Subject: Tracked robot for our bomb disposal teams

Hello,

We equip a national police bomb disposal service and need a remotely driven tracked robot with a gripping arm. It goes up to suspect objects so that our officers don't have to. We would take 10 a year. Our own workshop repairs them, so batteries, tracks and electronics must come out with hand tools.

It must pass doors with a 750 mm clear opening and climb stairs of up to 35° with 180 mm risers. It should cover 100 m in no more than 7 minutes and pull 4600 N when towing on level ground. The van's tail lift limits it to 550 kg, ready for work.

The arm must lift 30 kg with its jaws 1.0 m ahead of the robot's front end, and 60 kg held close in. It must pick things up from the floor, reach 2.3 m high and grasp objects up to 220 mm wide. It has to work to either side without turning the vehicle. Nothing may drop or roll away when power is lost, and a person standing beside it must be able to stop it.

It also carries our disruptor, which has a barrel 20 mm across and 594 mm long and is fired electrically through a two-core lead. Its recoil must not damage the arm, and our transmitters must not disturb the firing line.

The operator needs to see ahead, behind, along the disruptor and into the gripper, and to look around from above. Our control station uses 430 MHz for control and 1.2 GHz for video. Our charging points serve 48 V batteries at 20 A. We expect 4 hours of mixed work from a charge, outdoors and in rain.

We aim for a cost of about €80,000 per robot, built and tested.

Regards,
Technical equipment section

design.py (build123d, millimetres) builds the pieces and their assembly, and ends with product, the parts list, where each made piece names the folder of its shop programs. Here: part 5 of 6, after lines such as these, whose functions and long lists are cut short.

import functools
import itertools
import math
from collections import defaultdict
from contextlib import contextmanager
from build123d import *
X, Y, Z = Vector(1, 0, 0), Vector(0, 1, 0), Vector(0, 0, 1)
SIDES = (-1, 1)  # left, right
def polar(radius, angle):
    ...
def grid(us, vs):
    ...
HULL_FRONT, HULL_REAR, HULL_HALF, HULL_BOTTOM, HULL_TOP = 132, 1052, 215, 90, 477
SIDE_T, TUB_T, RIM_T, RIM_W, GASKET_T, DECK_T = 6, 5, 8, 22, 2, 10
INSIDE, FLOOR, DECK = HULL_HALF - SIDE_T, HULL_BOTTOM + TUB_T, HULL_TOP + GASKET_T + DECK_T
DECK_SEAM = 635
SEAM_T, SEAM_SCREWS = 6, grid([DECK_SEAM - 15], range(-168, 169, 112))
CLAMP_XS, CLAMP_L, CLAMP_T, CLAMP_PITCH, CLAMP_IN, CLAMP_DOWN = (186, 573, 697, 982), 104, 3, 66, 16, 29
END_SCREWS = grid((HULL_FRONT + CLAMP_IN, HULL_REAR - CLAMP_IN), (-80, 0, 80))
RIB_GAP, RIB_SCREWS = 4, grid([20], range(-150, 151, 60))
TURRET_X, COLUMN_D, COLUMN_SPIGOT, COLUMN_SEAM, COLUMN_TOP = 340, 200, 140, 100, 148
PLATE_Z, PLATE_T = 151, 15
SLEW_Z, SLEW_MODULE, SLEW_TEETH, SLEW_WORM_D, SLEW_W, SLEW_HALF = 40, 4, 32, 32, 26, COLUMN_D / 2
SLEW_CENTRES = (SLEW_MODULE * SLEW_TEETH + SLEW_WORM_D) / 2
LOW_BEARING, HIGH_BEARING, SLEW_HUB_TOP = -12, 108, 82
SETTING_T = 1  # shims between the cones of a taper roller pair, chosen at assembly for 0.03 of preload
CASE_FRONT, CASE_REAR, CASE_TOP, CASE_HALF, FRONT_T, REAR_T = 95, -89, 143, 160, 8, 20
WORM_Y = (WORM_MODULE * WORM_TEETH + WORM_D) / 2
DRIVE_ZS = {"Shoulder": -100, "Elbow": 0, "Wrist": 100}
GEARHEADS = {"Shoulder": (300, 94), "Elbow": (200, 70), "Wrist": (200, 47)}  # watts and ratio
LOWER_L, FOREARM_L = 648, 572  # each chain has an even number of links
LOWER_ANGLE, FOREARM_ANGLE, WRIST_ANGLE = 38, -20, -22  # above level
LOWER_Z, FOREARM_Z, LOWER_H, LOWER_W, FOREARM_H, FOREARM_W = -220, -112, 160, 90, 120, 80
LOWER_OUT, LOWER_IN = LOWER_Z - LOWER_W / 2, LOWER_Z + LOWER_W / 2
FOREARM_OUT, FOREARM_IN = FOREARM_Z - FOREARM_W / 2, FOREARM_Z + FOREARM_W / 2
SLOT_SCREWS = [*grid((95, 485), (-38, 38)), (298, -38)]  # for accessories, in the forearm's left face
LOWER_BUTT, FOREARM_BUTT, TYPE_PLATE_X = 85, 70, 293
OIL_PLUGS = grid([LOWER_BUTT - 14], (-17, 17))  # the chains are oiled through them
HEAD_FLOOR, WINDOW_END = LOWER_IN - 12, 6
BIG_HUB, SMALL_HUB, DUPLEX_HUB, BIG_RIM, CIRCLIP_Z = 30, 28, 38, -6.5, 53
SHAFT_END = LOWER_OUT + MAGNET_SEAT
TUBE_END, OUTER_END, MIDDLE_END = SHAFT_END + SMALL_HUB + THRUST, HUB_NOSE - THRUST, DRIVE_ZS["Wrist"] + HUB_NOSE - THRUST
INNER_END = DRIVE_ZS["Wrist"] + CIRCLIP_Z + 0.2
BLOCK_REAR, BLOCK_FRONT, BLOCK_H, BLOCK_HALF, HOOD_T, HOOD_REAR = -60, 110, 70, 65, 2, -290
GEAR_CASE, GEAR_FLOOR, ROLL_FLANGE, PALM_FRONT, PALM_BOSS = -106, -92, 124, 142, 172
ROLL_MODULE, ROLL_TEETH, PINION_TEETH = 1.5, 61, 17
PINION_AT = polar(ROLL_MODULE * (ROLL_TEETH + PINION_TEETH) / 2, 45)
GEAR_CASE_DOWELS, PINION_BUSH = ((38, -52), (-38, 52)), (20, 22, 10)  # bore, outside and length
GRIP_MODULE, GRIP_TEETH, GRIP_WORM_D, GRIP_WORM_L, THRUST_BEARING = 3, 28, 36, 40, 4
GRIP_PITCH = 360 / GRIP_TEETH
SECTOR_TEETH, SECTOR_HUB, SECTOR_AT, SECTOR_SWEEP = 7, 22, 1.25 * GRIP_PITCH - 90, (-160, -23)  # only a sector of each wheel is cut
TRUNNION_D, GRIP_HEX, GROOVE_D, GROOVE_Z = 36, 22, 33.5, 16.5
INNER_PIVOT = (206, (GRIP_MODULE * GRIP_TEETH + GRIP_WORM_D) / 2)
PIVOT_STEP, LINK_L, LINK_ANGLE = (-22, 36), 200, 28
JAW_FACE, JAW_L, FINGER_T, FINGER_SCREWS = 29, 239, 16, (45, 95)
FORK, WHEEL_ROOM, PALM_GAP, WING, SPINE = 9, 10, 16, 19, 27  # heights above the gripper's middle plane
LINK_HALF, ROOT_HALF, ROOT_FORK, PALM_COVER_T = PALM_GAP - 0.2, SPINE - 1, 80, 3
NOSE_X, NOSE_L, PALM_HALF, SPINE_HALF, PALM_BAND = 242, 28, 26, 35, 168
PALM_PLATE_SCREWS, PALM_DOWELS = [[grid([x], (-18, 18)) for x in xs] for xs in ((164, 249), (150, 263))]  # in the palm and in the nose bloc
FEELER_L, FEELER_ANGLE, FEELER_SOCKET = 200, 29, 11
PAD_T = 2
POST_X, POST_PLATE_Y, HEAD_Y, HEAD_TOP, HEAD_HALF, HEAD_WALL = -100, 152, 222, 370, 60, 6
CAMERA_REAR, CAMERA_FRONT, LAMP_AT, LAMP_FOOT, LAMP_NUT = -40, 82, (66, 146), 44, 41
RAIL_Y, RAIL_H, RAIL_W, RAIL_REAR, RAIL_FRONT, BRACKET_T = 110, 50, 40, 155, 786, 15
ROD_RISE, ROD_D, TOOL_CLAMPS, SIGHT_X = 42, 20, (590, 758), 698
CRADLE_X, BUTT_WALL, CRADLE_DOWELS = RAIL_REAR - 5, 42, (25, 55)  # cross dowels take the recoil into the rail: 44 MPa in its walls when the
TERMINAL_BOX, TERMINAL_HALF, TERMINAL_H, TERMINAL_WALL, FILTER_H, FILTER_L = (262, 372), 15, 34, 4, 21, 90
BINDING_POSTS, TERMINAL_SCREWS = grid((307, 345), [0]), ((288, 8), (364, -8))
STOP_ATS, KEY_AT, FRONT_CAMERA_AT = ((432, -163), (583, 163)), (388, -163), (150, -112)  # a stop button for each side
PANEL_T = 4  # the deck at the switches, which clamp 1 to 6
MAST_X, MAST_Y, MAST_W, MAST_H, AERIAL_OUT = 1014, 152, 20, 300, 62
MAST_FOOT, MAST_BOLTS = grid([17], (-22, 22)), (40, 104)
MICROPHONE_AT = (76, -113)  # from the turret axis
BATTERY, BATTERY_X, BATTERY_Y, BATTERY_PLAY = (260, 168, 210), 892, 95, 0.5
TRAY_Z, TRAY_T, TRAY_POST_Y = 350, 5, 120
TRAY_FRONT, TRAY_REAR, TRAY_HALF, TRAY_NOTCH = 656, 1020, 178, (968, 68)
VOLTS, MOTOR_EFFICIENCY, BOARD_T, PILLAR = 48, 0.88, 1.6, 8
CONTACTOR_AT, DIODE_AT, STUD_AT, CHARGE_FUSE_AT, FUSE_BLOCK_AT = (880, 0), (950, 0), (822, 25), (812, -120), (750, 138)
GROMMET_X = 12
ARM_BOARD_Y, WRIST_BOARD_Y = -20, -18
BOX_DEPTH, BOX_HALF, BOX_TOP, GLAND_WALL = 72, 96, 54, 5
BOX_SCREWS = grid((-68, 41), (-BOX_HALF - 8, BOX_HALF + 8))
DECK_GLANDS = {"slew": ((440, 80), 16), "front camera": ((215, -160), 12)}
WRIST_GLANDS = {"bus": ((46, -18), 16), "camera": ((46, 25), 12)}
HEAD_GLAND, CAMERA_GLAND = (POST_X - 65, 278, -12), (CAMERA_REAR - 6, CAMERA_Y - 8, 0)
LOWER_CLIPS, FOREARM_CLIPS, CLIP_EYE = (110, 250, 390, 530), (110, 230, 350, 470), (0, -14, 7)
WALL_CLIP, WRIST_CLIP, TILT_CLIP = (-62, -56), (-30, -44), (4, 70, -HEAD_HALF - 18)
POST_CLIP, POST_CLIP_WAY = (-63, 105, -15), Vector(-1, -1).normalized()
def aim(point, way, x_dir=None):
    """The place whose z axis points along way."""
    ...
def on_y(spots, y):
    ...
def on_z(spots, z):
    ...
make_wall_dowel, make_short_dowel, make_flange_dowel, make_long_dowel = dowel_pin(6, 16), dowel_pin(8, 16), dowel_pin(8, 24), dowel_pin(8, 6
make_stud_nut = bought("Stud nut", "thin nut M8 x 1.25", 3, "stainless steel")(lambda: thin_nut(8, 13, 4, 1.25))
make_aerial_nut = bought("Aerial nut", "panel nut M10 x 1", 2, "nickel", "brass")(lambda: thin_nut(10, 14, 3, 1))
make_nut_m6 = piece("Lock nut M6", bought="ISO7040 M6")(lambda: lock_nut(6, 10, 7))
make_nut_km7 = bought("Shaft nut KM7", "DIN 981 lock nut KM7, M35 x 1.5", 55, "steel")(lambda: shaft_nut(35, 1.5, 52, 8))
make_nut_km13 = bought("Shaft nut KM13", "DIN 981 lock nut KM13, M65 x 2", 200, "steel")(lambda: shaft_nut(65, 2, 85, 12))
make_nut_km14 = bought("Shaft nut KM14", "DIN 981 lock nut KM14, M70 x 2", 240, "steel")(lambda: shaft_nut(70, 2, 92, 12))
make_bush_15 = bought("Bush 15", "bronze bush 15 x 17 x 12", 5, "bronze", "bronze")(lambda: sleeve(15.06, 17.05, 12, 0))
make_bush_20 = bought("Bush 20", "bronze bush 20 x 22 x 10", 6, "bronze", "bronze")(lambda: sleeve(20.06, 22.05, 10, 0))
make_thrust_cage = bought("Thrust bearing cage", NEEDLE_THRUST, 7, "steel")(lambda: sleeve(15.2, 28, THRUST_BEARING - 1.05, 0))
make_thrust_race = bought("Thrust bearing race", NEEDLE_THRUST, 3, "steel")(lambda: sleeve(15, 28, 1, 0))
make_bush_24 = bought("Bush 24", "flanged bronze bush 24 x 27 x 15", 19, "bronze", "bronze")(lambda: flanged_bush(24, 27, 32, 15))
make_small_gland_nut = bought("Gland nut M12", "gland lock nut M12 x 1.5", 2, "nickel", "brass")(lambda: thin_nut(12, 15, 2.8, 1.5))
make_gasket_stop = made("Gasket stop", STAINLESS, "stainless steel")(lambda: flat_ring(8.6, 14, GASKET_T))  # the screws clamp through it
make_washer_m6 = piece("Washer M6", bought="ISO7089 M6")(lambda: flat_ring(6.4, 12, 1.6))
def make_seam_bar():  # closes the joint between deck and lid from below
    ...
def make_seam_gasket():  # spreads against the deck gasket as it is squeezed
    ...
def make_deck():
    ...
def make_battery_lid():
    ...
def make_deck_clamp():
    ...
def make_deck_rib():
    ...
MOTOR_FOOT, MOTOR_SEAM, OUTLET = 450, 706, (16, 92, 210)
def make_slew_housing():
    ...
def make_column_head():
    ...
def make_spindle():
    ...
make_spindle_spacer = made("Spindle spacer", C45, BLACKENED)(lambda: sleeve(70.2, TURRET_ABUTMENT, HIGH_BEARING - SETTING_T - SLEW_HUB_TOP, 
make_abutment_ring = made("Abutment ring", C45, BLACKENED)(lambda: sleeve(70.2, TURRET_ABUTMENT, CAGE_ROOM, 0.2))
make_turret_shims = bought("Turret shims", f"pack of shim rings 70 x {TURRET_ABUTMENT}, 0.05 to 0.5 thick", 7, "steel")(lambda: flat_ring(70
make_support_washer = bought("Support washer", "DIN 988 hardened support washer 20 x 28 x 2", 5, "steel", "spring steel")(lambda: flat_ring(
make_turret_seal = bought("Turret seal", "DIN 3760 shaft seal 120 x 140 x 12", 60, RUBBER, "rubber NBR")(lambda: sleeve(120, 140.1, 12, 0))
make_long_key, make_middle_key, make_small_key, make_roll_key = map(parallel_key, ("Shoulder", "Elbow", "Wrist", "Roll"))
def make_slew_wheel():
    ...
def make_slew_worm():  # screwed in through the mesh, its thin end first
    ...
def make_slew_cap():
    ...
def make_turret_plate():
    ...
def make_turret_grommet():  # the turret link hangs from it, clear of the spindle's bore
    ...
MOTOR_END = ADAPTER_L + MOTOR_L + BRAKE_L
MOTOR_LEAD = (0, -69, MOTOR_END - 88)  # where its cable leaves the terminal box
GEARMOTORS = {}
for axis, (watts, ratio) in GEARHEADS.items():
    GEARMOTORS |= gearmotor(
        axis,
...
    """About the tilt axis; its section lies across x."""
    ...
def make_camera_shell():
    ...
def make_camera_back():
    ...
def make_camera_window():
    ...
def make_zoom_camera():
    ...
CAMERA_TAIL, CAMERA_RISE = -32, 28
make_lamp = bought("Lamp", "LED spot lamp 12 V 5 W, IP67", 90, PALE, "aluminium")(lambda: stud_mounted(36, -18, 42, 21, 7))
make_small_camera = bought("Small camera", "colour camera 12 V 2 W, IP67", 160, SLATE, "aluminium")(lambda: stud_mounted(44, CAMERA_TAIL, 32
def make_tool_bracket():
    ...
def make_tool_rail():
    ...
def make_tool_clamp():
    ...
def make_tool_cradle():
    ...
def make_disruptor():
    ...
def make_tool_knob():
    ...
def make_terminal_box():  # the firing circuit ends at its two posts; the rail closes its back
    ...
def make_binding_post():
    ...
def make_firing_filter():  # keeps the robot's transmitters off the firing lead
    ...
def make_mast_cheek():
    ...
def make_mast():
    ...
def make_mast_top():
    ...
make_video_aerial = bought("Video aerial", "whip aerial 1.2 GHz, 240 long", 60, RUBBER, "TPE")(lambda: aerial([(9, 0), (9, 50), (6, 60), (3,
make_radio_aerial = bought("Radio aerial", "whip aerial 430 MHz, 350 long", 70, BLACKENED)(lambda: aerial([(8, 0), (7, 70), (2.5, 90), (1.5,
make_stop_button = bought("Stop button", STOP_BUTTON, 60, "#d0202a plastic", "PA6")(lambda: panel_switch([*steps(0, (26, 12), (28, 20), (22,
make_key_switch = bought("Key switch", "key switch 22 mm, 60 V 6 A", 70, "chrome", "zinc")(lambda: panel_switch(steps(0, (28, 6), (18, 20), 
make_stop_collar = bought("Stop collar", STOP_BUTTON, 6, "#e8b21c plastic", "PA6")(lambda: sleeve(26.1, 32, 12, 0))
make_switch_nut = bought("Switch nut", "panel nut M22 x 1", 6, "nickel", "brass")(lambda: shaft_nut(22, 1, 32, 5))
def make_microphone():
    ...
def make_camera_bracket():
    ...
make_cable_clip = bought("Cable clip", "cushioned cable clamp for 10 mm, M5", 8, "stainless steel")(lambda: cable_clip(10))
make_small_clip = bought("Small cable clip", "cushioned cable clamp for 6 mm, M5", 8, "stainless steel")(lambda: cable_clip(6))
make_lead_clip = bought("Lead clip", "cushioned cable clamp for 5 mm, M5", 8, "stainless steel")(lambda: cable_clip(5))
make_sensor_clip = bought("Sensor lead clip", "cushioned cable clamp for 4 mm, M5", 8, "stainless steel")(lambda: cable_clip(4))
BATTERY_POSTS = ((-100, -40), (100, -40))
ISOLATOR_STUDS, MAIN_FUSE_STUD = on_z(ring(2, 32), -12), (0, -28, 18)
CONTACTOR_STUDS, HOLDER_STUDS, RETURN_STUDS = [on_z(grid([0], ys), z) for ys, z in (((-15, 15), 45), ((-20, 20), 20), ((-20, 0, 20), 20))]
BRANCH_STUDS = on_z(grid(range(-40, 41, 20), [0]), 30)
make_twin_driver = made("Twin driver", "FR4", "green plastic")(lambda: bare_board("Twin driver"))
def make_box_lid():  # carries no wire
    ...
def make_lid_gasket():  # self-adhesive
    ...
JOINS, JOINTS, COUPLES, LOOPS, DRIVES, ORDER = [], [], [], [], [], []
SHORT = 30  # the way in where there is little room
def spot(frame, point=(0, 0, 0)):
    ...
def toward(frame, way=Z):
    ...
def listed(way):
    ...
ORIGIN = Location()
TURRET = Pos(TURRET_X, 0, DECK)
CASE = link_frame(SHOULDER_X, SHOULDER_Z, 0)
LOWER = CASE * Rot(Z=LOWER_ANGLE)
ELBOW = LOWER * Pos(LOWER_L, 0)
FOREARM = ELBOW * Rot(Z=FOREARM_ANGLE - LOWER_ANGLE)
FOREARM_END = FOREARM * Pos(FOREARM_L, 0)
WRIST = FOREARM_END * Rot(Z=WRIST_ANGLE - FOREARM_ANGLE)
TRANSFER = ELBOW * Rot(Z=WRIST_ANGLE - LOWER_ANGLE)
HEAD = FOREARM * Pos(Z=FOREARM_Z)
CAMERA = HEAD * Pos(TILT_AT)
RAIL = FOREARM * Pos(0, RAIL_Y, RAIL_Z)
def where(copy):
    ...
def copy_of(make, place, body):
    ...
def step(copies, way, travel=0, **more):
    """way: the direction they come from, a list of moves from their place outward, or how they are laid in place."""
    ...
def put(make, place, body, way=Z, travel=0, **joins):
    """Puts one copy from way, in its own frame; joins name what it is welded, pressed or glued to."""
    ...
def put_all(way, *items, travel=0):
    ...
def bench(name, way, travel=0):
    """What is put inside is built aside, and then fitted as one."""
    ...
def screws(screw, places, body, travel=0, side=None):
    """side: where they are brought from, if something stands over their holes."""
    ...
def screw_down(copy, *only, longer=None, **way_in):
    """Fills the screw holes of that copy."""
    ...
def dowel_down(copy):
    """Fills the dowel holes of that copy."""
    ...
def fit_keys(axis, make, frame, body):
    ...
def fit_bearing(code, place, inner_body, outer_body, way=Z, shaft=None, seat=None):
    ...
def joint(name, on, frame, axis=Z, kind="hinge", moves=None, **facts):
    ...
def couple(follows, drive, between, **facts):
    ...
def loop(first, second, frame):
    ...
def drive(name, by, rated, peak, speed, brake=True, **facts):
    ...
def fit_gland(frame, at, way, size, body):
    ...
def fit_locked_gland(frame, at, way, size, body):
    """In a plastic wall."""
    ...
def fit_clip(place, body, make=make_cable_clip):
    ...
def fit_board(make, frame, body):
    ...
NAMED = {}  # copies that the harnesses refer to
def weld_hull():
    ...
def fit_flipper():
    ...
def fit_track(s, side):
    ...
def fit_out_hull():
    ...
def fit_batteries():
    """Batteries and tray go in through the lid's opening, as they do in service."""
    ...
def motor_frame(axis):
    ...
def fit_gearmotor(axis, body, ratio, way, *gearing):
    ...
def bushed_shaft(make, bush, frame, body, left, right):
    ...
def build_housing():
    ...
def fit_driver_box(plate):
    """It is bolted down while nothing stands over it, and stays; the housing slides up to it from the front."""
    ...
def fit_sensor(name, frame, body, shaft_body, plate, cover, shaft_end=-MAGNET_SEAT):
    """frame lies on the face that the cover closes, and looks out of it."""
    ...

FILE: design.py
def fit_turret():
    worm_at = TURRET * aim((-SLEW_CENTRES, 0, SLEW_Z), Y, X)
    with bench("deck", Z):
        deck = put(make_deck, Pos(Z=DECK - DECK_T), "hull")
        put(make_seam_gasket, Pos(Z=HULL_TOP), "hull", -Z)
        put_all(-Z, *[(make_gasket_stop, Pos(*at, HULL_TOP), "hull") for at in SEAM_SCREWS])
        screw_down(put(make_seam_bar, Pos(Z=HULL_TOP - SEAM_T), "hull", -Z))
        housing = put(make_slew_housing, TURRET, "hull")
        with bench("turret", Z):
            spindle = put(make_spindle, TURRET, "turret")
            plate = put(make_turret_plate, TURRET * Pos(Z=PLATE_Z), "turret")
            screw_down(plate, "Flat M10x30")
            put(make_turret_grommet, where(plate) * Pos(Z=PLATE_T), "turret", press=plate)
            fit_driver_box(plate)
            with bench("housing", [X * -2 * SHORT, Z * 300]):
                build_housing()
            screw_down(plate, "Flat M8x35")
            with bench("column head", -Z):
                head = put(make_column_head, TURRET, "hull")
                fit_bearing("32014", TURRET * Pos(Z=HIGH_BEARING), "turret", "hull", Z, spindle, head)
                put(make_turret_seal, TURRET * Pos(Z=COLUMN_TOP - 12), "hull", press=head)
            put(make_turret_shims, TURRET * Pos(Z=HIGH_BEARING - SETTING_T), "turret", -Z)
            put(make_spindle_spacer, TURRET * Pos(Z=SLEW_HUB_TOP), "turret", -Z)
            fit_keys("Slew", make_long_key, TURRET, "turret")
            wheel = put(make_slew_wheel, TURRET * Pos(Z=SLEW_Z), "turret", -Z)
            put(make_abutment_ring, TURRET * Pos(Z=LOW_BEARING + 25), "turret", -Z)
        screw_down(deck)
        fit_bearing("32014", TURRET * Pos(Z=LOW_BEARING), "turret", "hull", -Z, spindle, housing)
        put(make_nut_km14, TURRET * aim((0, 0, LOW_BEARING), -Z), "turret")
        (worm,) = step([copy_of(make_slew_worm, worm_at, "slew worm")], Y, 2 * SLEW_HALF, lead=round(math.pi * SLEW_MODULE, 4), at=spot(worm_at))
        put(make_support_washer, worm_at * Pos(Z=19.25 - SLEW_HALF), "slew worm", -Z)
        for code, turn, width in (("32005", 0, 15), ("30204", 180, 15.25)):
            fit_bearing(code, worm_at * Rot(X=turn) * Pos(Z=SLEW_HALF - 4 - width), "slew worm", "hull", Z, worm, housing)
        screw_down(put(make_slew_cap, TURRET * aim((-SLEW_CENTRES, -SLEW_HALF, SLEW_Z), -Y), "hull"))
        put(make_slew_pilot, worm_at * Pos(Z=SLEW_HALF - 4), "hull")
        face = worm_at * Pos(Z=SLEW_HALF)
        fit_gearmotor("Slew", "hull", 48, Y, (GEARMOTORS["Slew gearbox"], face, "hull"), (GEARMOTORS["Slew output"], face, "slew worm"))
        screw_down("Slew gearbox-1")
        for name, (at, size) in DECK_GLANDS.items():
            NAMED[f"{name} gland"] = fit_gland(ORIGIN, (*at, DECK), Z, size, "hull")
        for at in STOP_ATS:
            put(make_stop_collar, Pos(*at, DECK), "hull")
            put(make_stop_button, Pos(*at, DECK), "hull")
        put(make_key_switch, Pos(*KEY_AT, DECK), "hull")
        put_all(-Z, *[(make_switch_nut, aim((*at, DECK - PANEL_T), -Z), "hull") for at in (*STOP_ATS, KEY_AT)])
        NAMED["front camera"] = put(make_small_camera, aim((*FRONT_CAMERA_AT, DECK), Z, -X), "hull", travel=SHORT)
    joint("turret", "hull", TURRET * Pos(Z=HIGH_BEARING), range=[-200, 200])
    joint("slew worm", "hull", worm_at)
    couple("slew worm", "turret", (worm, wheel), ratio=SLEW_TEETH)
    drive("turret", ("Slew motor-1", "Slew rotor-1"), 500, 900, 12)

    for y, z in BOX_SCREWS:  # the upper ones go in between the box and the motors' terminal boxes
        screws("Button M5x16", [CASE * aim((CASE_REAR - REAR_T - 6, y, z), -X)], "turret", travel=BOX_DEPTH + SHORT if y > 0 else 400)
    put(make_lid_gasket, CASE, "turret", -X, BOX_DEPTH, glue="Driver box-1")
    screw_down(put(make_box_lid, CASE, "turret", [X * 2 * SHORT, Y * 400]), travel=2 * SHORT, side=Y)
    put(make_microphone, TURRET * Pos(*MICROPHONE_AT, PLATE_Z + PLATE_T), "turret", travel=SHORT)
    bracket = motor_frame("Elbow") * aim((0, 0, MOTOR_END), -X, Z)
    with bench("rear camera", toward(bracket, X)):
        angle = put(make_camera_bracket, bracket, "turret")
        NAMED["rear camera"] = put(make_small_camera, bracket * aim((-20, 58, 0), Y), "turret")
        put(make_stud_nut, bracket * aim((-20, 54, 0), -Y), "turret")
    screw_down(angle)
    NAMED["sensor clip"] = fit_clip(CASE * aim((*WALL_CLIP, CASE_HALF), Z, Vector(1, -1)), "turret", make_sensor_clip)
    NAMED["wall clip"] = fit_clip(CASE * aim((*WALL_CLIP, -CASE_HALF), -Z, Vector(-1, 1)), "turret")
    fit_sensor("housing", CASE * Pos(Z=CASE_HALF), "turret", "inner shaft", make_barrel_plate, make_barrel_cover, INNER_END - CASE_HALF)


def build_gripper():
    roll = WRIST * aim((0, 0, 0), X)
    with bench("palm", toward(roll)):
        palm = put(make_palm, WRIST, "gripper")
        put(make_bush_15, roll * Pos(Z=PALM_BOSS - 12), "gripper", press=palm)
        back = roll * aim((0, 0, ROLL_FLANGE), -Z)
        motor = put_all(toward(back), (make_grip_motor, back, "gripper"), (make_grip_output, back * Rot(Z=90), "grip worm"))
        screw_down(palm, "Cap M4x20")
    screw_down(palm, "Cap M8x20")
    worm_at = WRIST * aim((INNER_PIVOT[0], 0, 0), X, Z)
    thrust = [((make_thrust_cage, at, "gripper"), (make_thrust_race, at * Pos(Z=THRUST_BEARING - 1), "grip worm")) for at in (roll * Pos(Z=PALM_BOSS), roll * aim((0, 0, NOSE_X), -Z))]
    put_all(toward(roll), *thrust[0])
    worm = put(make_grip_worm, worm_at, "grip worm")
    put_all(toward(roll), *thrust[1])
    with bench("nose", toward(roll)):
        put(make_bush_15, roll * aim((0, 0, NOSE_X + 12), -Z), "gripper", press=put(make_nose_block, WRIST, "gripper"))
    pivots = {s: [WRIST * aim((x, 0, z), Y * -s) for x, z in link_pivots(s)] for s in SIDES}
    wheels = {}
    for s, side in zip(SIDES, ("left", "right")):
        at = pivots[s][0] * Rot(Z=SECTOR_AT - s * GRIP_PITCH / 4) * Rot(X=90 - s * 90)
        with bench(f"{side} grip wheel", toward(pivots[s][0], Y)):
            wheels[s] = put(make_grip_wheel, at, f"{side} link")
            for end in SIDES:
                put(make_trunnion_seal, at * Pos(Z=end * GROOVE_Z), f"{side} link", Z * end, SHORT)
    halves = [WRIST * aim((0, 0, 0), Y * s) for s in SIDES]
    plates = [put(make_palm_plate, at, "gripper") for at in halves]
    for plate, at in zip(plates, halves):
        for pair, seat in zip(PALM_DOWELS, (palm, "Nose block-1")):
            JOINS.extend([pin, seat, "press"] for pin in put_all(toward(at), *[(make_flange_dowel, at * Pos(*hole, SPINE - 24), "gripper") for hole in pair], travel=SHORT))
        screw_down(plate)
    for s, side in zip(SIDES, ("left", "right")):
        jaw, names, roots = f"{side} jaw", (f"{side} link", f"{side} guide link"), pivots[s]
        ends = [root * Pos(polar(LINK_L, LINK_ANGLE)) for root in roots]
        for make, root, name in zip((make_jaw_link, make_guide_link), roots, names):
            put(make, root * Rot(Z=LINK_ANGLE), name, X)
        put(make_wheel_pin, roots[0] * Rot(Z=SECTOR_AT), names[0], travel=2 * SHORT)
        put(make_link_pin, roots[1], "gripper", travel=2 * SHORT)
        with bench(jaw, toward(roll)):
            put(make_jaw_carrier, ends[0], jaw)
            finger = put(make_finger, ends[0], jaw, -Y)
            screw_down(finger)
            put(make_jaw_pad, ends[0] * aim((0, -JAW_FACE, 0), -Y), jaw, glue=finger)
            put(make_feeler, ends[0] * aim(FEELER_MOUTH - FEELER_WAY * FEELER_SOCKET, FEELER_WAY, Z), jaw)
            screws("Set M4x12", [ends[0] * Pos(FEELER_SCREW + Z * 15)], jaw)
        for end, name in zip(ends, names):
            head_up = end * Rot(X=90 + s * 90)
            put(make_jaw_pin, head_up, name, travel=2 * SHORT)
            put(make_pin_circlip, head_up * aim((0, 0, -LINK_HALF - 0.1), -Z), name, travel=10)
        if s < 0:
            shut = math.degrees(math.asin((JAW_FACE + PAD_T - INNER_PIVOT[1]) / LINK_L))
            joint("grip", "gripper", roots[0], moves=names[0], range=[round(shut - LINK_ANGLE + 0.05, 1), 0.5])
        else:
            joint(names[0], "gripper", roots[0])
        joint(names[1], "gripper", roots[1])
        joint(jaw, names[0], ends[0])
        loop(jaw, names[1], ends[1])
    for at in halves:
        screw_down(put(make_palm_cover, at * Pos(Z=SPINE), "gripper"))
    joint("grip worm", "gripper", worm_at)
    couple("grip worm", "grip", (worm, wheels[-1]), ratio=-GRIP_TEETH)
    couple("right link", "grip worm", (wheels[1], worm), ratio=-1 / GRIP_TEETH)
    drive("grip", motor, 400, 600, 3, brake=False)  # both jaws together; the worm locks itself


def build_wrist():
    roll = WRIST * aim((0, 0, 0), X)
    housing = put(make_wrist_block, WRIST, "wrist")
    shaft = put(make_wrist_shaft, WRIST, "wrist", -Z)
    screw_down(shaft)
    dowel_down(shaft)
    fit_bearing("6007", FOREARM_END * Pos(Z=FOREARM_IN - WRIST_SEAT), "wrist", "forearm", -Z, shaft, "Wrist head-1")  # pressed on here; the head, warmed to 60 C, later takes its outer ring by hand
    with bench("roll tube", toward(roll)):
        tube = put(make_roll_tube, roll, "gripper")
        fit_bearing("61913", roll * Pos(Z=BLOCK_FRONT - 13), "gripper", "wrist", -Z, tube, housing)
        put(make_roll_spacer, roll * Pos(Z=BLOCK_REAR + 13), "gripper", -Z)
    fit_bearing("61913", roll * Pos(Z=BLOCK_REAR), "gripper", "wrist", -Z, tube, housing)
    fit_keys("Roll", make_roll_key, roll, "gripper")
    gear = put(make_roll_gear, roll * Pos(Z=BLOCK_REAR), "gripper", -Z)
    put(make_nut_km13, roll * aim((0, 0, BLOCK_REAR - 16), -Z), "gripper")
    pinion_at = roll * Pos(*PINION_AT, BLOCK_REAR) * Rot(Z=225 + (ROLL_TEETH / 8 % 1 - 0.5) * 360 / PINION_TEETH)
    put(make_bush_20, pinion_at, "wrist", -Z, press=housing)
    for at in GEAR_CASE_DOWELS:
        put(make_wall_dowel, roll * Pos(*at, BLOCK_REAR - 8), "wrist", -Z, SHORT, press=housing)
    pinion = put(make_roll_pinion, pinion_at, "roll pinion", -Z)
    with bench("gear case", -toward(roll)):
        case = put(make_gear_case, WRIST, "wrist")
        put(make_bush_20, roll * Pos(*PINION_AT, GEAR_FLOOR - PINION_BUSH[2]), "wrist", press=case)
        motor = put_all(-toward(roll), (make_roll_motor, roll * aim((*PINION_AT, GEAR_CASE), -Z), "wrist"), (make_roll_output, pinion_at * aim((0, 0, GEAR_CASE - BLOCK_REAR), -Z), "roll pinion"))
        screw_down(case, "Flat M4x20")
    screw_down(case, "Cap M6x60")
    build_gripper()
    hood = WRIST * aim((0, 0, 0), X, -Z)
    lower = put(make_wrist_hood, hood * Rot(Z=180), "wrist", Y)
    with bench("wrist back", toward(WRIST, Y)):
        put(make_wrist_back, WRIST, "wrist")
        fit_board(make_twin_driver, WRIST * aim((HOOD_REAR + 12, WRIST_BOARD_Y, 0), X, -Z), "wrist")
        for name, (at, size) in WRIST_GLANDS.items():
            NAMED[f"wrist {name} gland"] = fit_gland(WRIST, (HOOD_REAR, *at), -X, size, "wrist")
    screw_down(lower)
    screw_down(put(make_wrist_hood, hood, "wrist", Y))
    NAMED["gripper camera"] = put(make_small_camera, WRIST * aim((BLOCK_FRONT - 25, BLOCK_H, 0), Y), "wrist")
    joint("wrist roll", "wrist", roll, moves="gripper", range=[-180, 180])
    joint("roll pinion", "wrist", pinion_at * Pos(Z=-50))
    couple("roll pinion", "wrist roll", (pinion, gear), ratio=-ROLL_TEETH / PINION_TEETH)
    drive("wrist roll", motor, 50, 80, 30)


def fit_shims(make, frame, body):
    for turn in (0, 180):
        put(make, frame * Rot(X=turn), body, Y)


def fit_lower_arm():
    """The chains are run on open, and riveted round the elbow's sprockets where they stand out of the shoulder head.
    The profile and the elbow head then slide over them."""
    middle, big_z, small_z = CASE * Rot(Z=FOREARM_ANGLE), HEAD_FLOOR - BIG_HUB / 2, SHAFT_END + SMALL_HUB / 2
    root = put(make_shoulder_head, LOWER, "lower arm", -Z)
    screw_down(root, "Flat M8x25")
    dowel_down(root)
    big = [put(make_elbow_sprocket, frame * Pos(Z=big_z), body, -Z) for frame, body in ((middle, "middle shaft"), (FOREARM * Rot(Z=180), "forearm"))]
    put(make_nut_km7, middle * aim((0, 0, HEAD_FLOOR - BIG_HUB), -Z), "middle shaft")
    couple("middle shaft", "elbow", big, belt=put(make_elbow_chain, LOWER * Pos(Z=big_z + BIG_RIM), "lower arm", "threaded"))
    small = [put(make_wrist_sprocket, frame * Pos(Z=small_z), body, -Z) for frame, body in ((CASE * Rot(Z=WRIST_ANGLE), "inner shaft"), (TRANSFER, "transfer shaft"))]
    chain = put(make_lower_chain, LOWER * Pos(Z=small_z), "lower arm", "threaded")
    profile = put(make_lower_arm, LOWER * Pos(LOWER_BUTT, 0, LOWER_Z), "lower arm", X, LOWER_L)
    screw_down(root, "Cap M8x110", travel=LOWER_H, side=-Y)
    put(make_type_plate, LOWER * aim((TYPE_PLATE_X, 0, LOWER_OUT), -Z), "lower arm", glue=profile)
    head = put(make_elbow_head, ELBOW, "lower arm", X)
    fit_shims(make_lower_shim, ELBOW * Pos(-LOWER_BUTT, 0, LOWER_Z), "lower arm")
    screw_down(head)
    screws("Set M8x10", [at * aim((way * x, LOWER_H / 2 - 1, LOWER_Z + z), Y) for at, way in ((LOWER, 1), (ELBOW, -1)) for x, z in OIL_PLUGS], "lower arm")
    return small, chain


def fit_forearm(small, lower_chain):
    """The upper chain is riveted on the bench, and slides into the root with both its sprockets; their shafts go in last."""
    with bench("elbow cartridge", Y):  # on the press, with the shaft's flange on the anvil
        shaft = bushed_shaft(make_elbow_shaft, make_bush_24, FOREARM, "forearm", TUBE_END, ELBOW_NOSE)
        with bench("elbow bearing", -Y):
            cartridge = put(make_elbow_cartridge, ELBOW, "lower arm")
            fit_bearing("32009", ELBOW * Pos(Z=HEAD_FLOOR + 22), "forearm", "lower arm", Z, shaft, cartridge)
        fit_bearing("32009", ELBOW * Pos(Z=HEAD_FLOOR), "forearm", "lower arm", -Z, shaft, cartridge)
    screw_down(cartridge)
    nut = copy_of(make_nut_km7, FOREARM * aim((0, 0, HEAD_FLOOR - BIG_HUB), -Z), "forearm")
    step([nut], -Y, aside={small[1]: listed(toward(LOWER, X) * -90)})  # that sprocket has no shaft yet, and is pushed back in its slack chain
    root = put(make_forearm_root, FOREARM, "forearm")
    screw_down(root, "Flat M8x16")
    dowel_down(root)
    with bench("upper chain", toward(FOREARM, X)):
        upper = [put(make_duplex_sprocket, frame * Pos(Z=FOREARM_CHAIN_Z), body) for frame, body in ((TRANSFER, "transfer shaft"), (WRIST, "wrist"))]
        couple("transfer shaft", "wrist pitch", upper, belt=put(make_upper_chain, FOREARM * Pos(Z=FOREARM_CHAIN_Z), "forearm", "threaded"))
    couple("inner shaft", "transfer shaft", small, belt=lower_chain)
    put(make_transfer_shaft, TRANSFER, "transfer shaft")
    put(make_forearm, FOREARM * Pos(FOREARM_BUTT, 0, FOREARM_Z), "forearm", X, FOREARM_L)
    screw_down(root, "Cap M6x80")
    slots = [FOREARM * aim(at, -Z) for at in on_z(sorted(SLOT_SCREWS), FOREARM_OUT)]
    put_all(toward(FOREARM, X), *[(make_slot_nut, at, "forearm") for at in slots], travel=FOREARM_L)
    put_all(-Y, *[(make_washer_m6, at, "forearm") for at in slots], travel=10)
    screws("Button M6x8", [at * Pos(Z=1.6) for at in slots], "forearm")
    head = put(make_wrist_head, FOREARM_END, "forearm", X)
    fit_shims(make_forearm_shim, FOREARM_END * Pos(-FOREARM_BUTT, 0, FOREARM_Z), "forearm")
    screw_down(head)


def fit_arm():
    fit_forearm(*fit_lower_arm())
    with bench("wrist", Y):
        build_wrist()
    put(make_wrist_spacer, WRIST * Pos(Z=WRIST_LID + 14), "wrist", -Z)
    lid = put(make_wrist_lid, FOREARM_END * aim((0, 0, FOREARM_OUT), -Z), "forearm")
    screw_down(lid)
    fit_bearing("6204", FOREARM_END * Pos(Z=WRIST_LID), "wrist", "forearm", -Z, "Wrist shaft-1", lid)
    screw_down(put(make_wrist_cap, WRIST * aim((0, 0, WRIST_LID), -Z) * Rot(Z=30), "wrist"))
    fit_sensor("shoulder", LOWER * aim((0, 0, LOWER_OUT), -Z, -X), "lower arm", "inner shaft", make_cone_plate, make_cone_cover)
    fit_sensor("elbow", ELBOW * aim((0, 0, LOWER_OUT), -Z, -X), "lower arm", "transfer shaft", make_cone_plate, make_cone_cover)
    fit_sensor("wrist", FOREARM * Pos(Z=FOREARM_IN), "forearm", "transfer shaft", make_barrel_plate, make_barrel_cover)
    NAMED["lower clips"] = [fit_clip(LOWER * aim((x, -LOWER_H / 2, LOWER_Z), -Y), "lower arm") for x in LOWER_CLIPS]
    NAMED["forearm clips"] = [fit_clip(FOREARM * aim((x, FOREARM_H / 2, FOREARM_Z), Y), "forearm", make_small_clip if k else make_cable_clip) for k, x in enumerate(FOREARM_CLIPS)]
    NAMED["under clip"] = fit_clip(FOREARM * aim((FOREARM_CLIPS[0], -FOREARM_H / 2, FOREARM_Z), -Y, Z), "forearm", make_lead_clip)
    NAMED["wrist clip"] = fit_clip(WRIST * aim(on_y([WRIST_CLIP], BLOCK_H)[0], Y), "wrist", make_small_clip)

    bent, cocked = FOREARM_ANGLE - LOWER_ANGLE, WRIST_ANGLE - FOREARM_ANGLE
    joint("shoulder", "turret", CASE * Pos(Z=DRIVE_ZS["Shoulder"]), moves="lower arm", range=[-15 - LOWER_ANGLE, 165 - LOWER_ANGLE])
    joint("elbow", "lower arm", ELBOW * Pos(Z=LOWER_IN), moves="forearm", range=[-166.5 - bent, 53.5 - bent])
    joint("wrist pitch", "forearm", FOREARM_END * Pos(Z=FOREARM_Z), moves="wrist", range=[-90 - cocked, 90 - cocked])
    joint("middle shaft", "lower arm", CASE * Pos(Z=LOWER_IN))
    joint("transfer shaft", "forearm", ELBOW * Pos(Z=LOWER_IN))
    joint("inner shaft", "middle shaft", CASE * Pos(Z=LOWER_IN))
    drive("shoulder", ("Shoulder motor-1", "Shoulder rotor-1"), 1150, 1600, 6)
    drive("elbow", ("Elbow motor-1", "Elbow rotor-1"), 600, 850, 8, **{"with": "shoulder"})
    drive("wrist pitch", ("Wrist motor-1", "Wrist rotor-1"), 380, 500, 12, **{"with": "elbow"})  # 60 kg in the level gripper ask 362 N m


def fit_camera_head():
    with bench("post", toward(HEAD, Y)):
        put(make_post, HEAD, "forearm")
        plate = put(make_post_plate, HEAD, "forearm", -Y)
        screw_down(plate, "Flat M6x20")
        strut = put(make_post_strut, HEAD, "forearm", -Y)
        screw_down(plate, "Button M8x20")
    screw_down(strut)
    NAMED["post clip"] = fit_clip(HEAD * aim(POST_CLIP, POST_CLIP_WAY, -Z), "forearm")
    pan, tilt = HEAD * aim((POST_X, HEAD_Y + HEAD_WALL, 0), Y, -Z), CAMERA * Pos(Z=HEAD_WALL - HEAD_HALF)
    with bench("head", toward(pan)):
        case = put(make_head_case, HEAD, "head")
        NAMED["head gland"] = fit_locked_gland(HEAD, HEAD_GLAND, -X, 12, "head")
        pan_servo = put_all([toward(pan) * 36, toward(HEAD) * 120], (make_servo_case, pan, "head"), (make_servo_output, pan, "forearm"))
        tilt_servo = put_all(toward(tilt), (make_servo_case, tilt, "head"), (make_servo_output, tilt, "camera"))
        screw_down(case)
        screw_down(put(make_head_cover, HEAD, "head"))
    screws("Hex M8x25", [HEAD * aim((POST_X, HEAD_Y - 22, -31), -Z)], "forearm")
    with bench("camera", -Y):
        shell = put(make_camera_shell, CAMERA, "camera")
        put(make_camera_window, CAMERA, "camera", -X, glue=shell)
        for s in SIDES:
            put(make_stud_nut, CAMERA * aim((*LAMP_AT, s * LAMP_NUT), Z * -s, X), "camera", [toward(CAMERA) * -s * SHORT, toward(CAMERA, -X) * 150])
            put(make_lamp, CAMERA * aim((*LAMP_AT, s * LAMP_FOOT), Z * s), "camera")
        put(make_zoom_camera, CAMERA, "camera", -X)
        screw_down(put(make_tilt_arm, CAMERA, "camera", -Y))
        NAMED["tilt clip"] = fit_clip(CAMERA * aim(TILT_CLIP, -Z, Y), "camera", make_lead_clip)
        with bench("camera back", toward(CAMERA, -X)):
            back = put(make_camera_back, CAMERA, "camera")
            NAMED["camera gland"] = fit_locked_gland(CAMERA, CAMERA_GLAND, -X, 12, "camera")
        screw_down(back)
    screws("Set M8x20", [CAMERA * aim((26, 0, -HEAD_HALF - 10), X)], "camera")
    joint("camera pan", "forearm", pan, moves="head", range=[-180, 180])
    joint("camera tilt", "head", tilt, moves="camera", range=[-90, 90])
    drive("camera pan", pan_servo[::-1], 4, 6, 30, brake=False)  # the servos' worms lock themselves
    drive("camera tilt", tilt_servo, 4, 6, 30, brake=False)


def fit_tool_mount():
    screw_down(put(make_tool_bracket, FOREARM, "forearm", -Z))
    with bench("tool rail", -Y):
        rail = put(make_tool_rail, RAIL, "forearm")
        dowel_down(put(make_tool_cradle, RAIL * Pos(CRADLE_X, 0), "forearm", -X))
        for x in TOOL_CLAMPS:
            dowel_down(put(make_tool_clamp, RAIL * Pos(x, 0), "forearm", X))
        screws("Set M8x10", [RAIL * aim((x, -RAIL_H / 2 - 10, 0), -Y) for x in (CRADLE_X + 36, TOOL_CLAMPS[0] + 15, TOOL_CLAMPS[1] + 15)], "forearm")  # they take out the play
        NAMED["sight"] = put(make_small_camera, RAIL * aim((SIGHT_X, -RAIL_H / 2, 0), -Y), "forearm")
        put(make_stud_nut, RAIL * aim((SIGHT_X, 4 - RAIL_H / 2, 0), Y), "forearm", [toward(RAIL, Y) * 10, toward(RAIL, X) * 150])
    screw_down(rail, travel=RAIL_W + SHORT)
    side = RAIL * aim((0, 0, -RAIL_W / 2), -Z)
    with bench("terminal box", -Y):
        box = put(make_terminal_box, side, "forearm")
        put(make_firing_filter, side * aim((TERMINAL_BOX[0], 0, FILTER_H), -X), "forearm")
        put(make_small_gland_nut, side * aim((TERMINAL_BOX[0] + GLAND_WALL, 0, FILTER_H), X), "forearm", [toward(side, X) * 6, toward(side) * -2 * SHORT])
        for at in on_z(BINDING_POSTS, TERMINAL_H):
            put(make_binding_post, side * Pos(at), "forearm")
            put(make_stud_nut, side * aim(Vector(at) - Z * TERMINAL_WALL, -Z), "forearm")
    screw_down(box)
    put(make_disruptor, RAIL * aim((CRADLE_X + BUTT_WALL, ROD_RISE, 0), X), "forearm", travel=RAIL_FRONT - RAIL_REAR)
    put(make_tool_knob, RAIL * aim((TOOL_CLAMPS[0] + 15, ROD_RISE + ROD_D / 2, 0), Y), "forearm")
    screws("Set M8x10", [RAIL * aim((TOOL_CLAMPS[1] + 15, ROD_RISE + ROD_D / 2 + 10, 0), Y)], "forearm")

def close_hull():
    with bench("lid", Z, 2 * SHORT):
        put(make_battery_lid, Pos(Z=DECK - DECK_T), "hull")
        for s, make in zip(SIDES, (make_video_aerial, make_radio_aerial)):
            at = Pos(MAST_X, s * MAST_Y, DECK)
            with bench(f"mast {s}", Z):
                put(make_mast_top, at * Pos(Z=MAST_H), "hull", weld=put(make_mast, at, "hull"))
                cheeks = [put(make_mast_cheek, at * aim((t * MAST_W / 2, 0, 0), Y * -t, X * t), "hull", X) for t in SIDES]
                screw_down(cheeks[1], "Button M6x35")
                put_all(-X, *[(make_nut_m6, at * aim((-MAST_W / 2 - 3, 0, z), -X), "hull") for z in MAST_BOLTS])
            for cheek in cheeks:
                screw_down(cheek, "Button M6x12")
            put(make, at * Pos(AERIAL_OUT, 0, MAST_H + 5), "hull")
            put(make_aerial_nut, at * aim((AERIAL_OUT, 0, MAST_H), -Z), "hull", travel=10)
    for s in SIDES:
        screw_down(put(make_deck_rib, aim((DECK_SEAM + s * RIB_GAP, 0, DECK), Y * -s, X * s), "hull", Y, SHORT))
        for x in CLAMP_XS:
            screw_down(put(make_deck_clamp, aim((x, s * HULL_HALF, DECK), X * s, Y * s), "hull", X))
    for row, side in ((END_SCREWS[:3], -X), (END_SCREWS[3:], None)):
        screws("Button M8x20", [Pos(*at, DECK) for at in row], "hull", travel=3 * SHORT, side=side)


def lay_out():
    weld_hull()
    fit_flipper()
    for s, side in zip(SIDES, ("left", "right")):
        fit_track(s, side)
    fit_out_hull()
    fit_turret()
    fit_batteries()
    close_hull()
    fit_arm()
    fit_camera_head()
    fit_tool_mount()
    wire()


def depth(entry):
    """How many joints lie between a joint and the hull."""
    return next((1 + depth(other) for other in JOINTS if other["moves"] == entry["on"]), 0)


# ---------------------------------------------------------------- wiring inside the covers
# 48 V: four batteries, 80 A fuse on the plus post, isolator, contactor, then 30 A fuses for each traction driver (24 A), the arm driver (22 A)
# and the controller, which feeds the hull's twin driver (14 A) through 15 A.
# 48 V, 4 A: from the arm driver to the wrist driver.
# 12 V, 3 A and 5 V, 0.3 A: made on each board, for its cameras, servos, radio, encoders and angle sensors.
# Traction motors, brakes and encoders: traction drivers, "track motor" harnesses.
# Turret motor, ram and front camera: the hull's twin driver. Roll, grip and gripper camera: the wrist's twin driver.
# Shoulder, elbow and wrist motors, rear camera, microphone: arm driver, each on its own lead.
# Angle sensors, camera head, sight, firing posts and wrist driver: arm driver, "Arm" harness.
# Video runs in 75 ohm coax. Between boards its screen is grounded at the sending end only, and read by a difference amplifier.
# The key feeds the controller. Either stop button breaks the STOP line, which feeds contactor and arming relay and gates every bridge and brake
# in hardware: the drives go dead and the spring brakes close. What the motors give back passes a diode round the contactor into the batteries.

HARNESSES = []
SIGNAL, POWER, MAIN = "AWG24 flex", "6 mm2 silicone", "25 mm2 silicone"
ARM_AMPS, HULL_AMPS, WRIST_AMPS = 22, 14, 4  # with every motor behind that link at its rated power
CAN = {"kind": "2x0.14 twisted pair robot cable", "d": 2, "nets": ("CANH", "CANL")}
FIRING = [(net, SIGNAL, 0.5) for net in ("FIRE", "FIRE_RETURN")]
NET_COLOURS = {"+": "red", "GND": "black", "CANH": "yellow", "CANL": "green", "M": "brown", "ENC": "grey", "AUX": "orange", "BRAKE": "blue", "": "white"}
FREE_LENGTHS = {
    "Left strap": [110],
    "Cross strap": [130],
    "Right strap": [110],
    "Plus lead": [85],
    "Minus lead": [285],
    "Isolator lead": [170],
    "Bus lead": [140],
    "Right feed": [110, 105],
    "Left feed": [295, 160],
    "Controller feed": [72, 120, 225],
    "Charge": [110, 240],
    "Diode lead": [185],
    "Charge fuse lead": [150],
    "left track bus": [260],
    "left track motor": [295, 140, 140],
    "left aerial": [137, 117, 117, 117, 182, 405],
    "right track bus": [280],
    "right track motor": [295, 160, 125],
    "right aerial": [390, 117, 117, 117, 182, 400],
    "Hull link": [430],
    "Radio": [270],
    "Coil": [195],
    "Ram": [410, 120],
    "Slew motor": [155, 100],
    "Front camera": [495, 75],
    "Key and stop": [495, 445],
    "Stop link": [365],
    "Turret link": [315, 405, 355, 735, 85, 70],
    "Shoulder motor": [90, 150],
    "Elbow motor": [85, 145],
    "Wrist motor": [90, 150],
    "Rear camera": [80, 340],
    "Microphone": [80, 90],
    "Housing sensor": [70, 125, 95, 70],
    "Arm": [85, 75, 75, 95, 105, 110, 141, 440, 141, 141, 141, 615, 235, 121, 121, 121, 350, 345, 140, 370, 155, 80, 150, 80, 175, 70, 172, 205, 121, 160, 235, 430, 65],
    "Servo link": [72],
    "Camera": [85, 170, 40],
    "Lamp 1": [80],
    "Lamp 2": [80],
    "Roll motor": [70],
    "Grip motor": [220, 240],
    "Gripper camera": [170, 410],
    "Firing posts": [45, 90],
    "Firing lead": [280, 320],
}


class Harness:
    """Ends and holds are placed in the frame of their copy; the free lengths come from FREE_LENGTHS in turn."""

    def __init__(self, name, after):
        self.ends, self.holds, self.runs, self.wires = {}, {}, [], []
        self.entry = {"name": name, "after": after, "ends": self.ends, "holds": self.holds, "runs": self.runs, "wires": self.wires}
        self.lengths = iter(FREE_LENGTHS.get(name, ()))
        HARNESSES.append(self.entry)

    def plug(self, key, board, ref, **facts):
        self.ends[key] = {"board": board, "ref": ref, "keyed": "label and length", **facts}
        return key

    def end(self, key, copy, at, out, by="lead", row=None, **facts):
        frame = where(copy)
        self.ends[key] = {"on": copy, "by": by, "at": spot(frame, at), "out": listed(toward(frame, out)), **({"row": listed(toward(frame, row))} if row else {}), **facts}
        return key

    def lug(self, key, copy, at, out, stack=0, **facts):
        """stack: how many lugs lie under it."""
        up = -Z if copy == "Isolator-1" else Z
        return self.end(key, copy, Vector(at) + up * 3 * stack, Vector(out).normalized(), "ring M6", up, **facts)

    def hold(self, copy):
        at, along = ((0, 0, 14), Z) if copy.startswith("Gland") else ((GROMMET_X, 0, -PLATE_T / 2), Z) if "grommet" in copy else (CLIP_EYE, X)
        self.holds[copy] = {"by": copy, "at": spot(where(copy), at), "along": listed(toward(where(copy), along))}
        return copy

    def tie(self, copy, at, along=X):
        key = f"tie {len(self.holds)}"
        self.holds[key] = {"tie": copy, "at": spot(where(copy), at), "along": listed(toward(where(copy), along))}
        return key

    def glue(self, copy, at):
        """at: in the product's frame."""
        key = f"pad {len(self.holds)}"
        self.holds[key] = {"by": "glue", "on": copy, "at": list(at), "along": listed(X)}
        return key

    def run(self, *way, cover=None):
        via = []
        for station in way[:-1]:
            via += [station, next(self.lengths, 0)] if isinstance(station, str) else [list(station)]
        self.runs.append({"via": via + [way[-1]], **({"cover": cover} if cover else {})})

    def wire(self, net, start, finish, size=SIGNAL, amps=0.1):
        colour = next(colour for word, colour in NET_COLOURS.items() if net.startswith(word))
        self.wires.append([net, start, finish, f"{size} {colour}", amps])

    def pin_to_pin(self, start, finish, *nets, skip=0):
        """nets: a name, (name, size, amps), or a cable that takes two pins; skip: the pins of the far end that are taken."""
        pins = itertools.count(1)
        for net, pin in zip(nets, pins):
            if isinstance(net, dict):
                cores = [[name, str(k), str(k + skip), colour, 0.05] for name, k, colour in zip(net["nets"], (pin, next(pins)), ("white", "black"))]
                self.entry.setdefault("cables", []).append({"kind": net["kind"], "d": net["d"], "from": start, "to": finish, "cores": cores})
            elif net:
                name, *rating = (net,) if isinstance(net, str) else net
                self.wire(name, f"{start}.{pin}", f"{finish}.{pin + skip}", *rating)


def coax(net, screen="GND"):
    return {"kind": "miniature 75 ohm coax", "d": 1.8, "nets": (net, screen)}


def motor_amps(watts):
    return round(watts / MOTOR_EFFICIENCY / VOLTS, 1)


def motor_nets(n, size, watts, brake=True, absolute=False):
    amps, encoder = motor_amps(watts), (f"ENC{n}A>SSI_CLOCK", f"ENC{n}B>SSI_DATA") if absolute else (f"ENC{n}A", f"ENC{n}B")
    return [(f"M{n}A", size, amps), *[(net, SIGNAL, 0.3) if brake else None for net in ("AUX", "BRAKE")], (f"M{n}B", size, amps), "+5V", *encoder, "GND"]


def link_nets(feed, camera, size, amps, wires=1):
    """To a twin driver, whose socket has two contacts for each pole."""
    plus, minus = [[(net, size, amps / wires)] * wires + [None] * (2 - wires) for net in (f"{feed}>+48V", "GND")]
    return [*plus, CAN, "STOP", *minus, coax(f"VIDEO_{camera}>VIDEO", f"SCREEN_{camera}>SCREEN")]


def unit_lead(name, laid_after, socket, unit, nets, gland=None, inside=(), outside=(), cover=None, **plug):
    """A unit's own lead, through its gland to a board."""
    h = Harness(name, laid_after)
    way = [*inside, h.hold(NAMED[gland]), *outside] if gland else inside
    h.run(h.plug("board", *socket, fitted_in_place=bool(gland), **plug), *way, h.end("unit", *unit), cover="sleeve" if gland else cover)
    h.pin_to_pin("board", "unit", *nets)


def camera_tail(name):
    return NAMED[name], (CAMERA_TAIL, 0, CAMERA_RISE), -X


def strap(name, after, net, first, second, *points, rating=(MAIN, 80)):
    h = Harness(name, after)
    h.run(h.lug("a", *first), *points, h.lug("b", *second))
    h.wire(net, "a.1", "b.1", *rating)


def wire_supply():
    minus, plus = on_z(BATTERY_POSTS, BATTERY[2] + 4)
    over, on_bench = TRAY_Z + 75, "Return block-1"
    live, switched = grid(["Contactor-1"], CONTACTOR_STUDS)
    strap("Left strap", "Battery-4", "+12V CELL", ("Battery-3", plus, Y), ("Battery-1", minus, Y))
    strap("Cross strap", "Battery-2", "+24V CELL", ("Battery-1", plus, (-1, -1, 0)), ("Battery-2", minus, (1, -1, 0)))  # bolted on before this pair slides forward
    strap("Right strap", "Battery-4", "+36V CELL", ("Battery-2", plus, Y), ("Battery-4", minus, Y))
    strap("Plus lead", "Main fuse-1", "+48V CELL", ("Main fuse-1", MAIN_FUSE_STUD, (1, 2, 0)), ("Isolator-1", ISOLATOR_STUDS[0], (2, 1, 0)))
    strap("Minus lead", "@tray", "GND", ("Battery-3", minus, -Y), ("Return block-1", RETURN_STUDS[0], (1, -2, 0)), (TRAY_NOTCH[0] + 22, -25, TRAY_Z), (TRAY_NOTCH[0], -55, TRAY_Z + 35), (CONTACTOR_AT[0], -52, TRAY_Z + 35))
    strap("Isolator lead", "@tray", "BATTERY", ("Isolator-1", ISOLATOR_STUDS[1], Y), (*live, X))
    strap("Bus lead", on_bench, "+48V", (*switched, (-1, 2, 0)), ("Fuse block-1", BRANCH_STUDS[4], (2, -1, 0)))
    feeds = (("Right feed", "Traction driver-2", 3, (1, 2, 0), 2, Y, 0), ("Left feed", "Traction driver-1", 2, -Y, 1, (-1, -1, 0), 0), ("Controller feed", "Controller-1", 1, -Y, 1, -X, 1))
    for name, board, branch, out, stud, back, stack in feeds:
        h, first = Harness(name, on_bench), 1 + (board == "Controller-1")
        h.plug("board", board, "J1")
        h.run(h.lug("plus", "Fuse block-1", BRANCH_STUDS[branch], out), "board")
        h.run(h.lug("minus", "Return block-1", RETURN_STUDS[stud], back, stack), "board")
        amps = motor_amps(1000) if first == 1 else HULL_AMPS
        h.wire("+48V", "plus.1", f"board.{first}", POWER, amps)
        h.wire("GND", "minus.1", f"board.{first + 1}", POWER, amps)
    h.run(h.lug("battery", "Charge fuse-1", HOLDER_STUDS[1], Y), "board")
    h.wire("BATTERY", "battery.1", "board.1", POWER, 1)
    h = Harness("Charge", "@tray")
    socket = h.end("socket", "Charging socket-1", (0, 0, -10), -Z, "solder", X, pitch=8)
    h.run(h.lug("plus", "Charge diode-1", HOLDER_STUDS[1], X), socket)
    h.run(h.lug("minus", "Return block-1", RETURN_STUDS[2], X, 1), (CONTACTOR_AT[0] + 40, 50, over), socket)
    h.wire("+48V CHARGE", "plus.1", "socket.1", POWER, 20)
    h.wire("GND", "minus.1", "socket.2", POWER, 20)
    strap("Diode lead", on_bench, "BATTERY", ("Charge diode-1", HOLDER_STUDS[0], (-1, -2, 0)), ("Charge fuse-1", HOLDER_STUDS[1], (1, 1, 0), 1), (CONTACTOR_AT[0], -64, over), rating=(POWER, 20))
    strap("Charge fuse lead", "@tray", "BATTERY", (*live, (-1, -2, 0), 1), ("Charge fuse-1", HOLDER_STUDS[0], X), rating=(POWER, 20))


def wire_hull():
    for k, (s, side) in enumerate(zip(SIDES, ("left", "right")), 1):
        driver = f"Traction driver-{k}"
        h = Harness(f"{side} track bus", "Return block-1")
        h.run(h.plug("a", "Controller-1", f"J{3 + k}"), h.plug("b", driver, "J2"), cover="twisted")
        h.pin_to_pin("a", "b", "CANH", "CANL", "GND", "STOP")
        h = Harness(f"{side} track motor", "@tray")
        gland_ = h.hold(NAMED[f"{side} motor gland"])
        h.run(h.end("motor", f"Traction motor-{k}", (s * OUTLET[0], *OUTLET[1:]), -Z), gland_, cover="sleeve")
        for key, ref in (("power", "J11"), ("signal", "J3")):
            h.run(gland_, h.plug(key, driver, ref, fitted_in_place=True))
        h.pin_to_pin("power", "motor", *[(net, "AWG12 silicone", motor_amps(1000)) for net in ("M1A", "M1B")])
        h.pin_to_pin("signal", "motor", ("AUX", SIGNAL, 0.5), ("BRAKE", SIGNAL, 0.5), "+5V", "ENC1A", "ENC1B", "GND", skip=2)
        h = Harness(f"{side} aerial", "Radio-1")
        radio = h.end("radio", "Radio-1", (45, s * 20 - 15, 20), X, "SMA", fitted_in_place=True, keyed="label and length")
        whip = h.end("aerial", ("Video aerial-1", "Radio aerial-1")[k - 1], (0, 0, -8), -Z, "SMA", after="@lid")
        wall = [h.glue(f"Hull side-{k}", (x, s * (INSIDE - 2.3), HULL_TOP - 45)) for x in range(635, 1000, 115)]  # under the rim, clear of the tray's way out
        behind_tray = [(TRAY_REAR + x, s * y, HULL_TOP - 35) for x, y in ((10, TRAY_HALF), (4, 115))]
        h.run(radio, *wall, *behind_tray, h.hold(NAMED[f"{side} aerial gland"]), whip)
        h.entry["cables"] = [{"kind": "RG303 coax", "d": 4.3, "from": radio, "to": whip}]
    h = Harness("Hull link", "Radio-1")
    h.run(h.plug("a", "Controller-1", "J3", after="@tray"), h.plug("b", "Twin driver-1", "J1"), cover="braid")
    h.pin_to_pin("a", "b", *link_nets("HULL48", "FRONT", "AWG16 silicone", HULL_AMPS, 2))
    unit_lead("Radio", "Radio-1", ("Controller-1", "J6"), ("Radio-1", (45, 32, 20), X, "JST XH 7", Y), [("+12V", "AWG24", 0.9), ("GND", "AWG24", 0.9), "TXD", "RXD", "AUDIO", coax("VIDEO")], cover="braid", after="@tray")
    unit_lead("Coil", "Return block-1", ("Controller-1", "J8"), ("Contactor-1", (-25, 20, 12), -X), [("STOP", "AWG24", 0.35), ("COIL", "AWG24", 0.35)])
    unit_lead("Ram", "Radio-1", ("Twin driver-1", "J11"), ("Ram body-1", (70, 0, 34), Z), motor_nets(1, "AWG18 flex", 250, brake=False), "ram gland")
    unit_lead("Slew motor", "@deck", ("Twin driver-1", "J12"), ("Slew brake-1", MOTOR_LEAD, -Z), motor_nets(2, "AWG18 flex", 300, absolute=True), "slew gland")
    unit_lead("Front camera", "@deck", ("Twin driver-1", "J2"), camera_tail("front camera"), ["+12V", "GND", coax("VIDEO", "SCREEN")], "front camera gland", inside=[(420, -70, TRAY_Z + 70)])
    h = Harness("Key and stop", "@deck")
    h.plug("board", "Controller-1", "J7", after="@tray")
    for key, copy, nets, first in (("key", "Key switch-1", ("KEY", "AUX"), 1), ("stop", "Stop button-1", ("+12V", "STOP"), 3)):
        h.run("board", h.end(key, copy, (0, 0, -44), -Z, "screw", Y, pitch=8), cover="twisted")
        for pin, net in enumerate(nets):
            h.wire(net, f"board.{first + pin}", f"{key}.{pin + 1}", "AWG22", 0.5)
    h = Harness("Stop link", "Switch nut-3")  # puts the right button between the left one's two contacts
    h.run(h.end("left", "Stop button-1", (0, 9, -40), Y, "screw", X, pitch=8), h.end("right", "Stop button-2", (0, -9, -40), -Y, "screw", X, pitch=8), cover="twisted")
    for pin, net in enumerate(("+12V STOP", "STOP RETURN"), 1):
        h.wire(net, f"left.{pin}", f"right.{pin}", "AWG22", 0.5)


def wire_turret():
    board, box_open = "Arm driver-1", "Lid gasket-1"
    h = Harness("Turret link", box_open)
    clip, grommet = h.hold(NAMED["tray clip"]), h.hold("Turret grommet-1")
    h.run(h.lug("plus", "Fuse block-1", BRANCH_STUDS[0], (-2, -1, 0), after="@tray"), (570, 50, TRAY_Z + 25), clip)
    h.run(h.lug("minus", "Return block-1", RETURN_STUDS[0], (-2, 1, 0), 1, after="@tray"), (680, -20, TRAY_Z + 50), (570, -10, TRAY_Z + 50), clip)
    h.run(h.plug("a", "Controller-1", "J2", after="@tray"), (DECK_SEAM, -55, TRAY_Z + 85), clip, cover="braid")
    h.run(clip, (TRAY_FRONT - 25, 0, TRAY_Z - 20), (TURRET_X + 30, 0, FLOOR + 90), (TURRET_X - 10, 0, TRAY_Z), grommet, cover="braid")
    for key, ref in (("power", "J1"), ("b", "J7")):
        h.run(grommet, h.plug(key, board, ref, fitted_in_place=True))
    for net, lug, pin in (("+48V", "plus", 1), ("GND", "minus", 2)):
        h.wire(net, f"{lug}.1", f"power.{pin}", "AWG12 silicone", ARM_AMPS)
    h.pin_to_pin("a", "b", CAN, "STOP", *FIRING, coax("VIDEO_ARM>VIDEO", "SCREEN_ARM>GND"), coax("AUDIO_ARM>AUDIO", "SCREEN_AUDIO>GND"))
    for n, (axis, (watts, _)) in enumerate(GEARHEADS.items(), 1):
        unit_lead(f"{axis} motor", box_open, (board, f"J1{n}"), (f"{axis} brake-1", MOTOR_LEAD, -Z), motor_nets(n, "AWG18 flex", watts), f"{axis} gland")
    unit_lead("Rear camera", box_open, (board, "J5"), camera_tail("rear camera"), ["+12V", "GND", coax("VIDEO_REAR")], "rear camera gland", outside=[spot(CASE, (-215, 40, 60)), spot(CASE, (-260, WORM_Y + 20, 50))])
    unit_lead("Microphone", box_open, (board, "J6"), ("Microphone-1", (0, -18, 25), -Y), ["+12V", "GND", "AUDIO"], "microphone gland")
    h = Harness("Housing sensor", box_open)
    h.run(h.plug("board", board, "J24", fitted_in_place=True), h.hold(NAMED["sensor gland"]), h.hold(NAMED["sensor clip"]), *sensor_lead(h, "housing"), cover="sleeve")
    h.pin_to_pin("board", "housing", "+5V", "GND", "ANGLE4")


def sensor_lead(h, name):
    return h.hold(NAMED[f"{name} sensor gland"]), h.end(name, NAMED[f"{name} sensor"], (0, -15, 10), -Y, "JST PH 3", X, fitted_in_place=True)
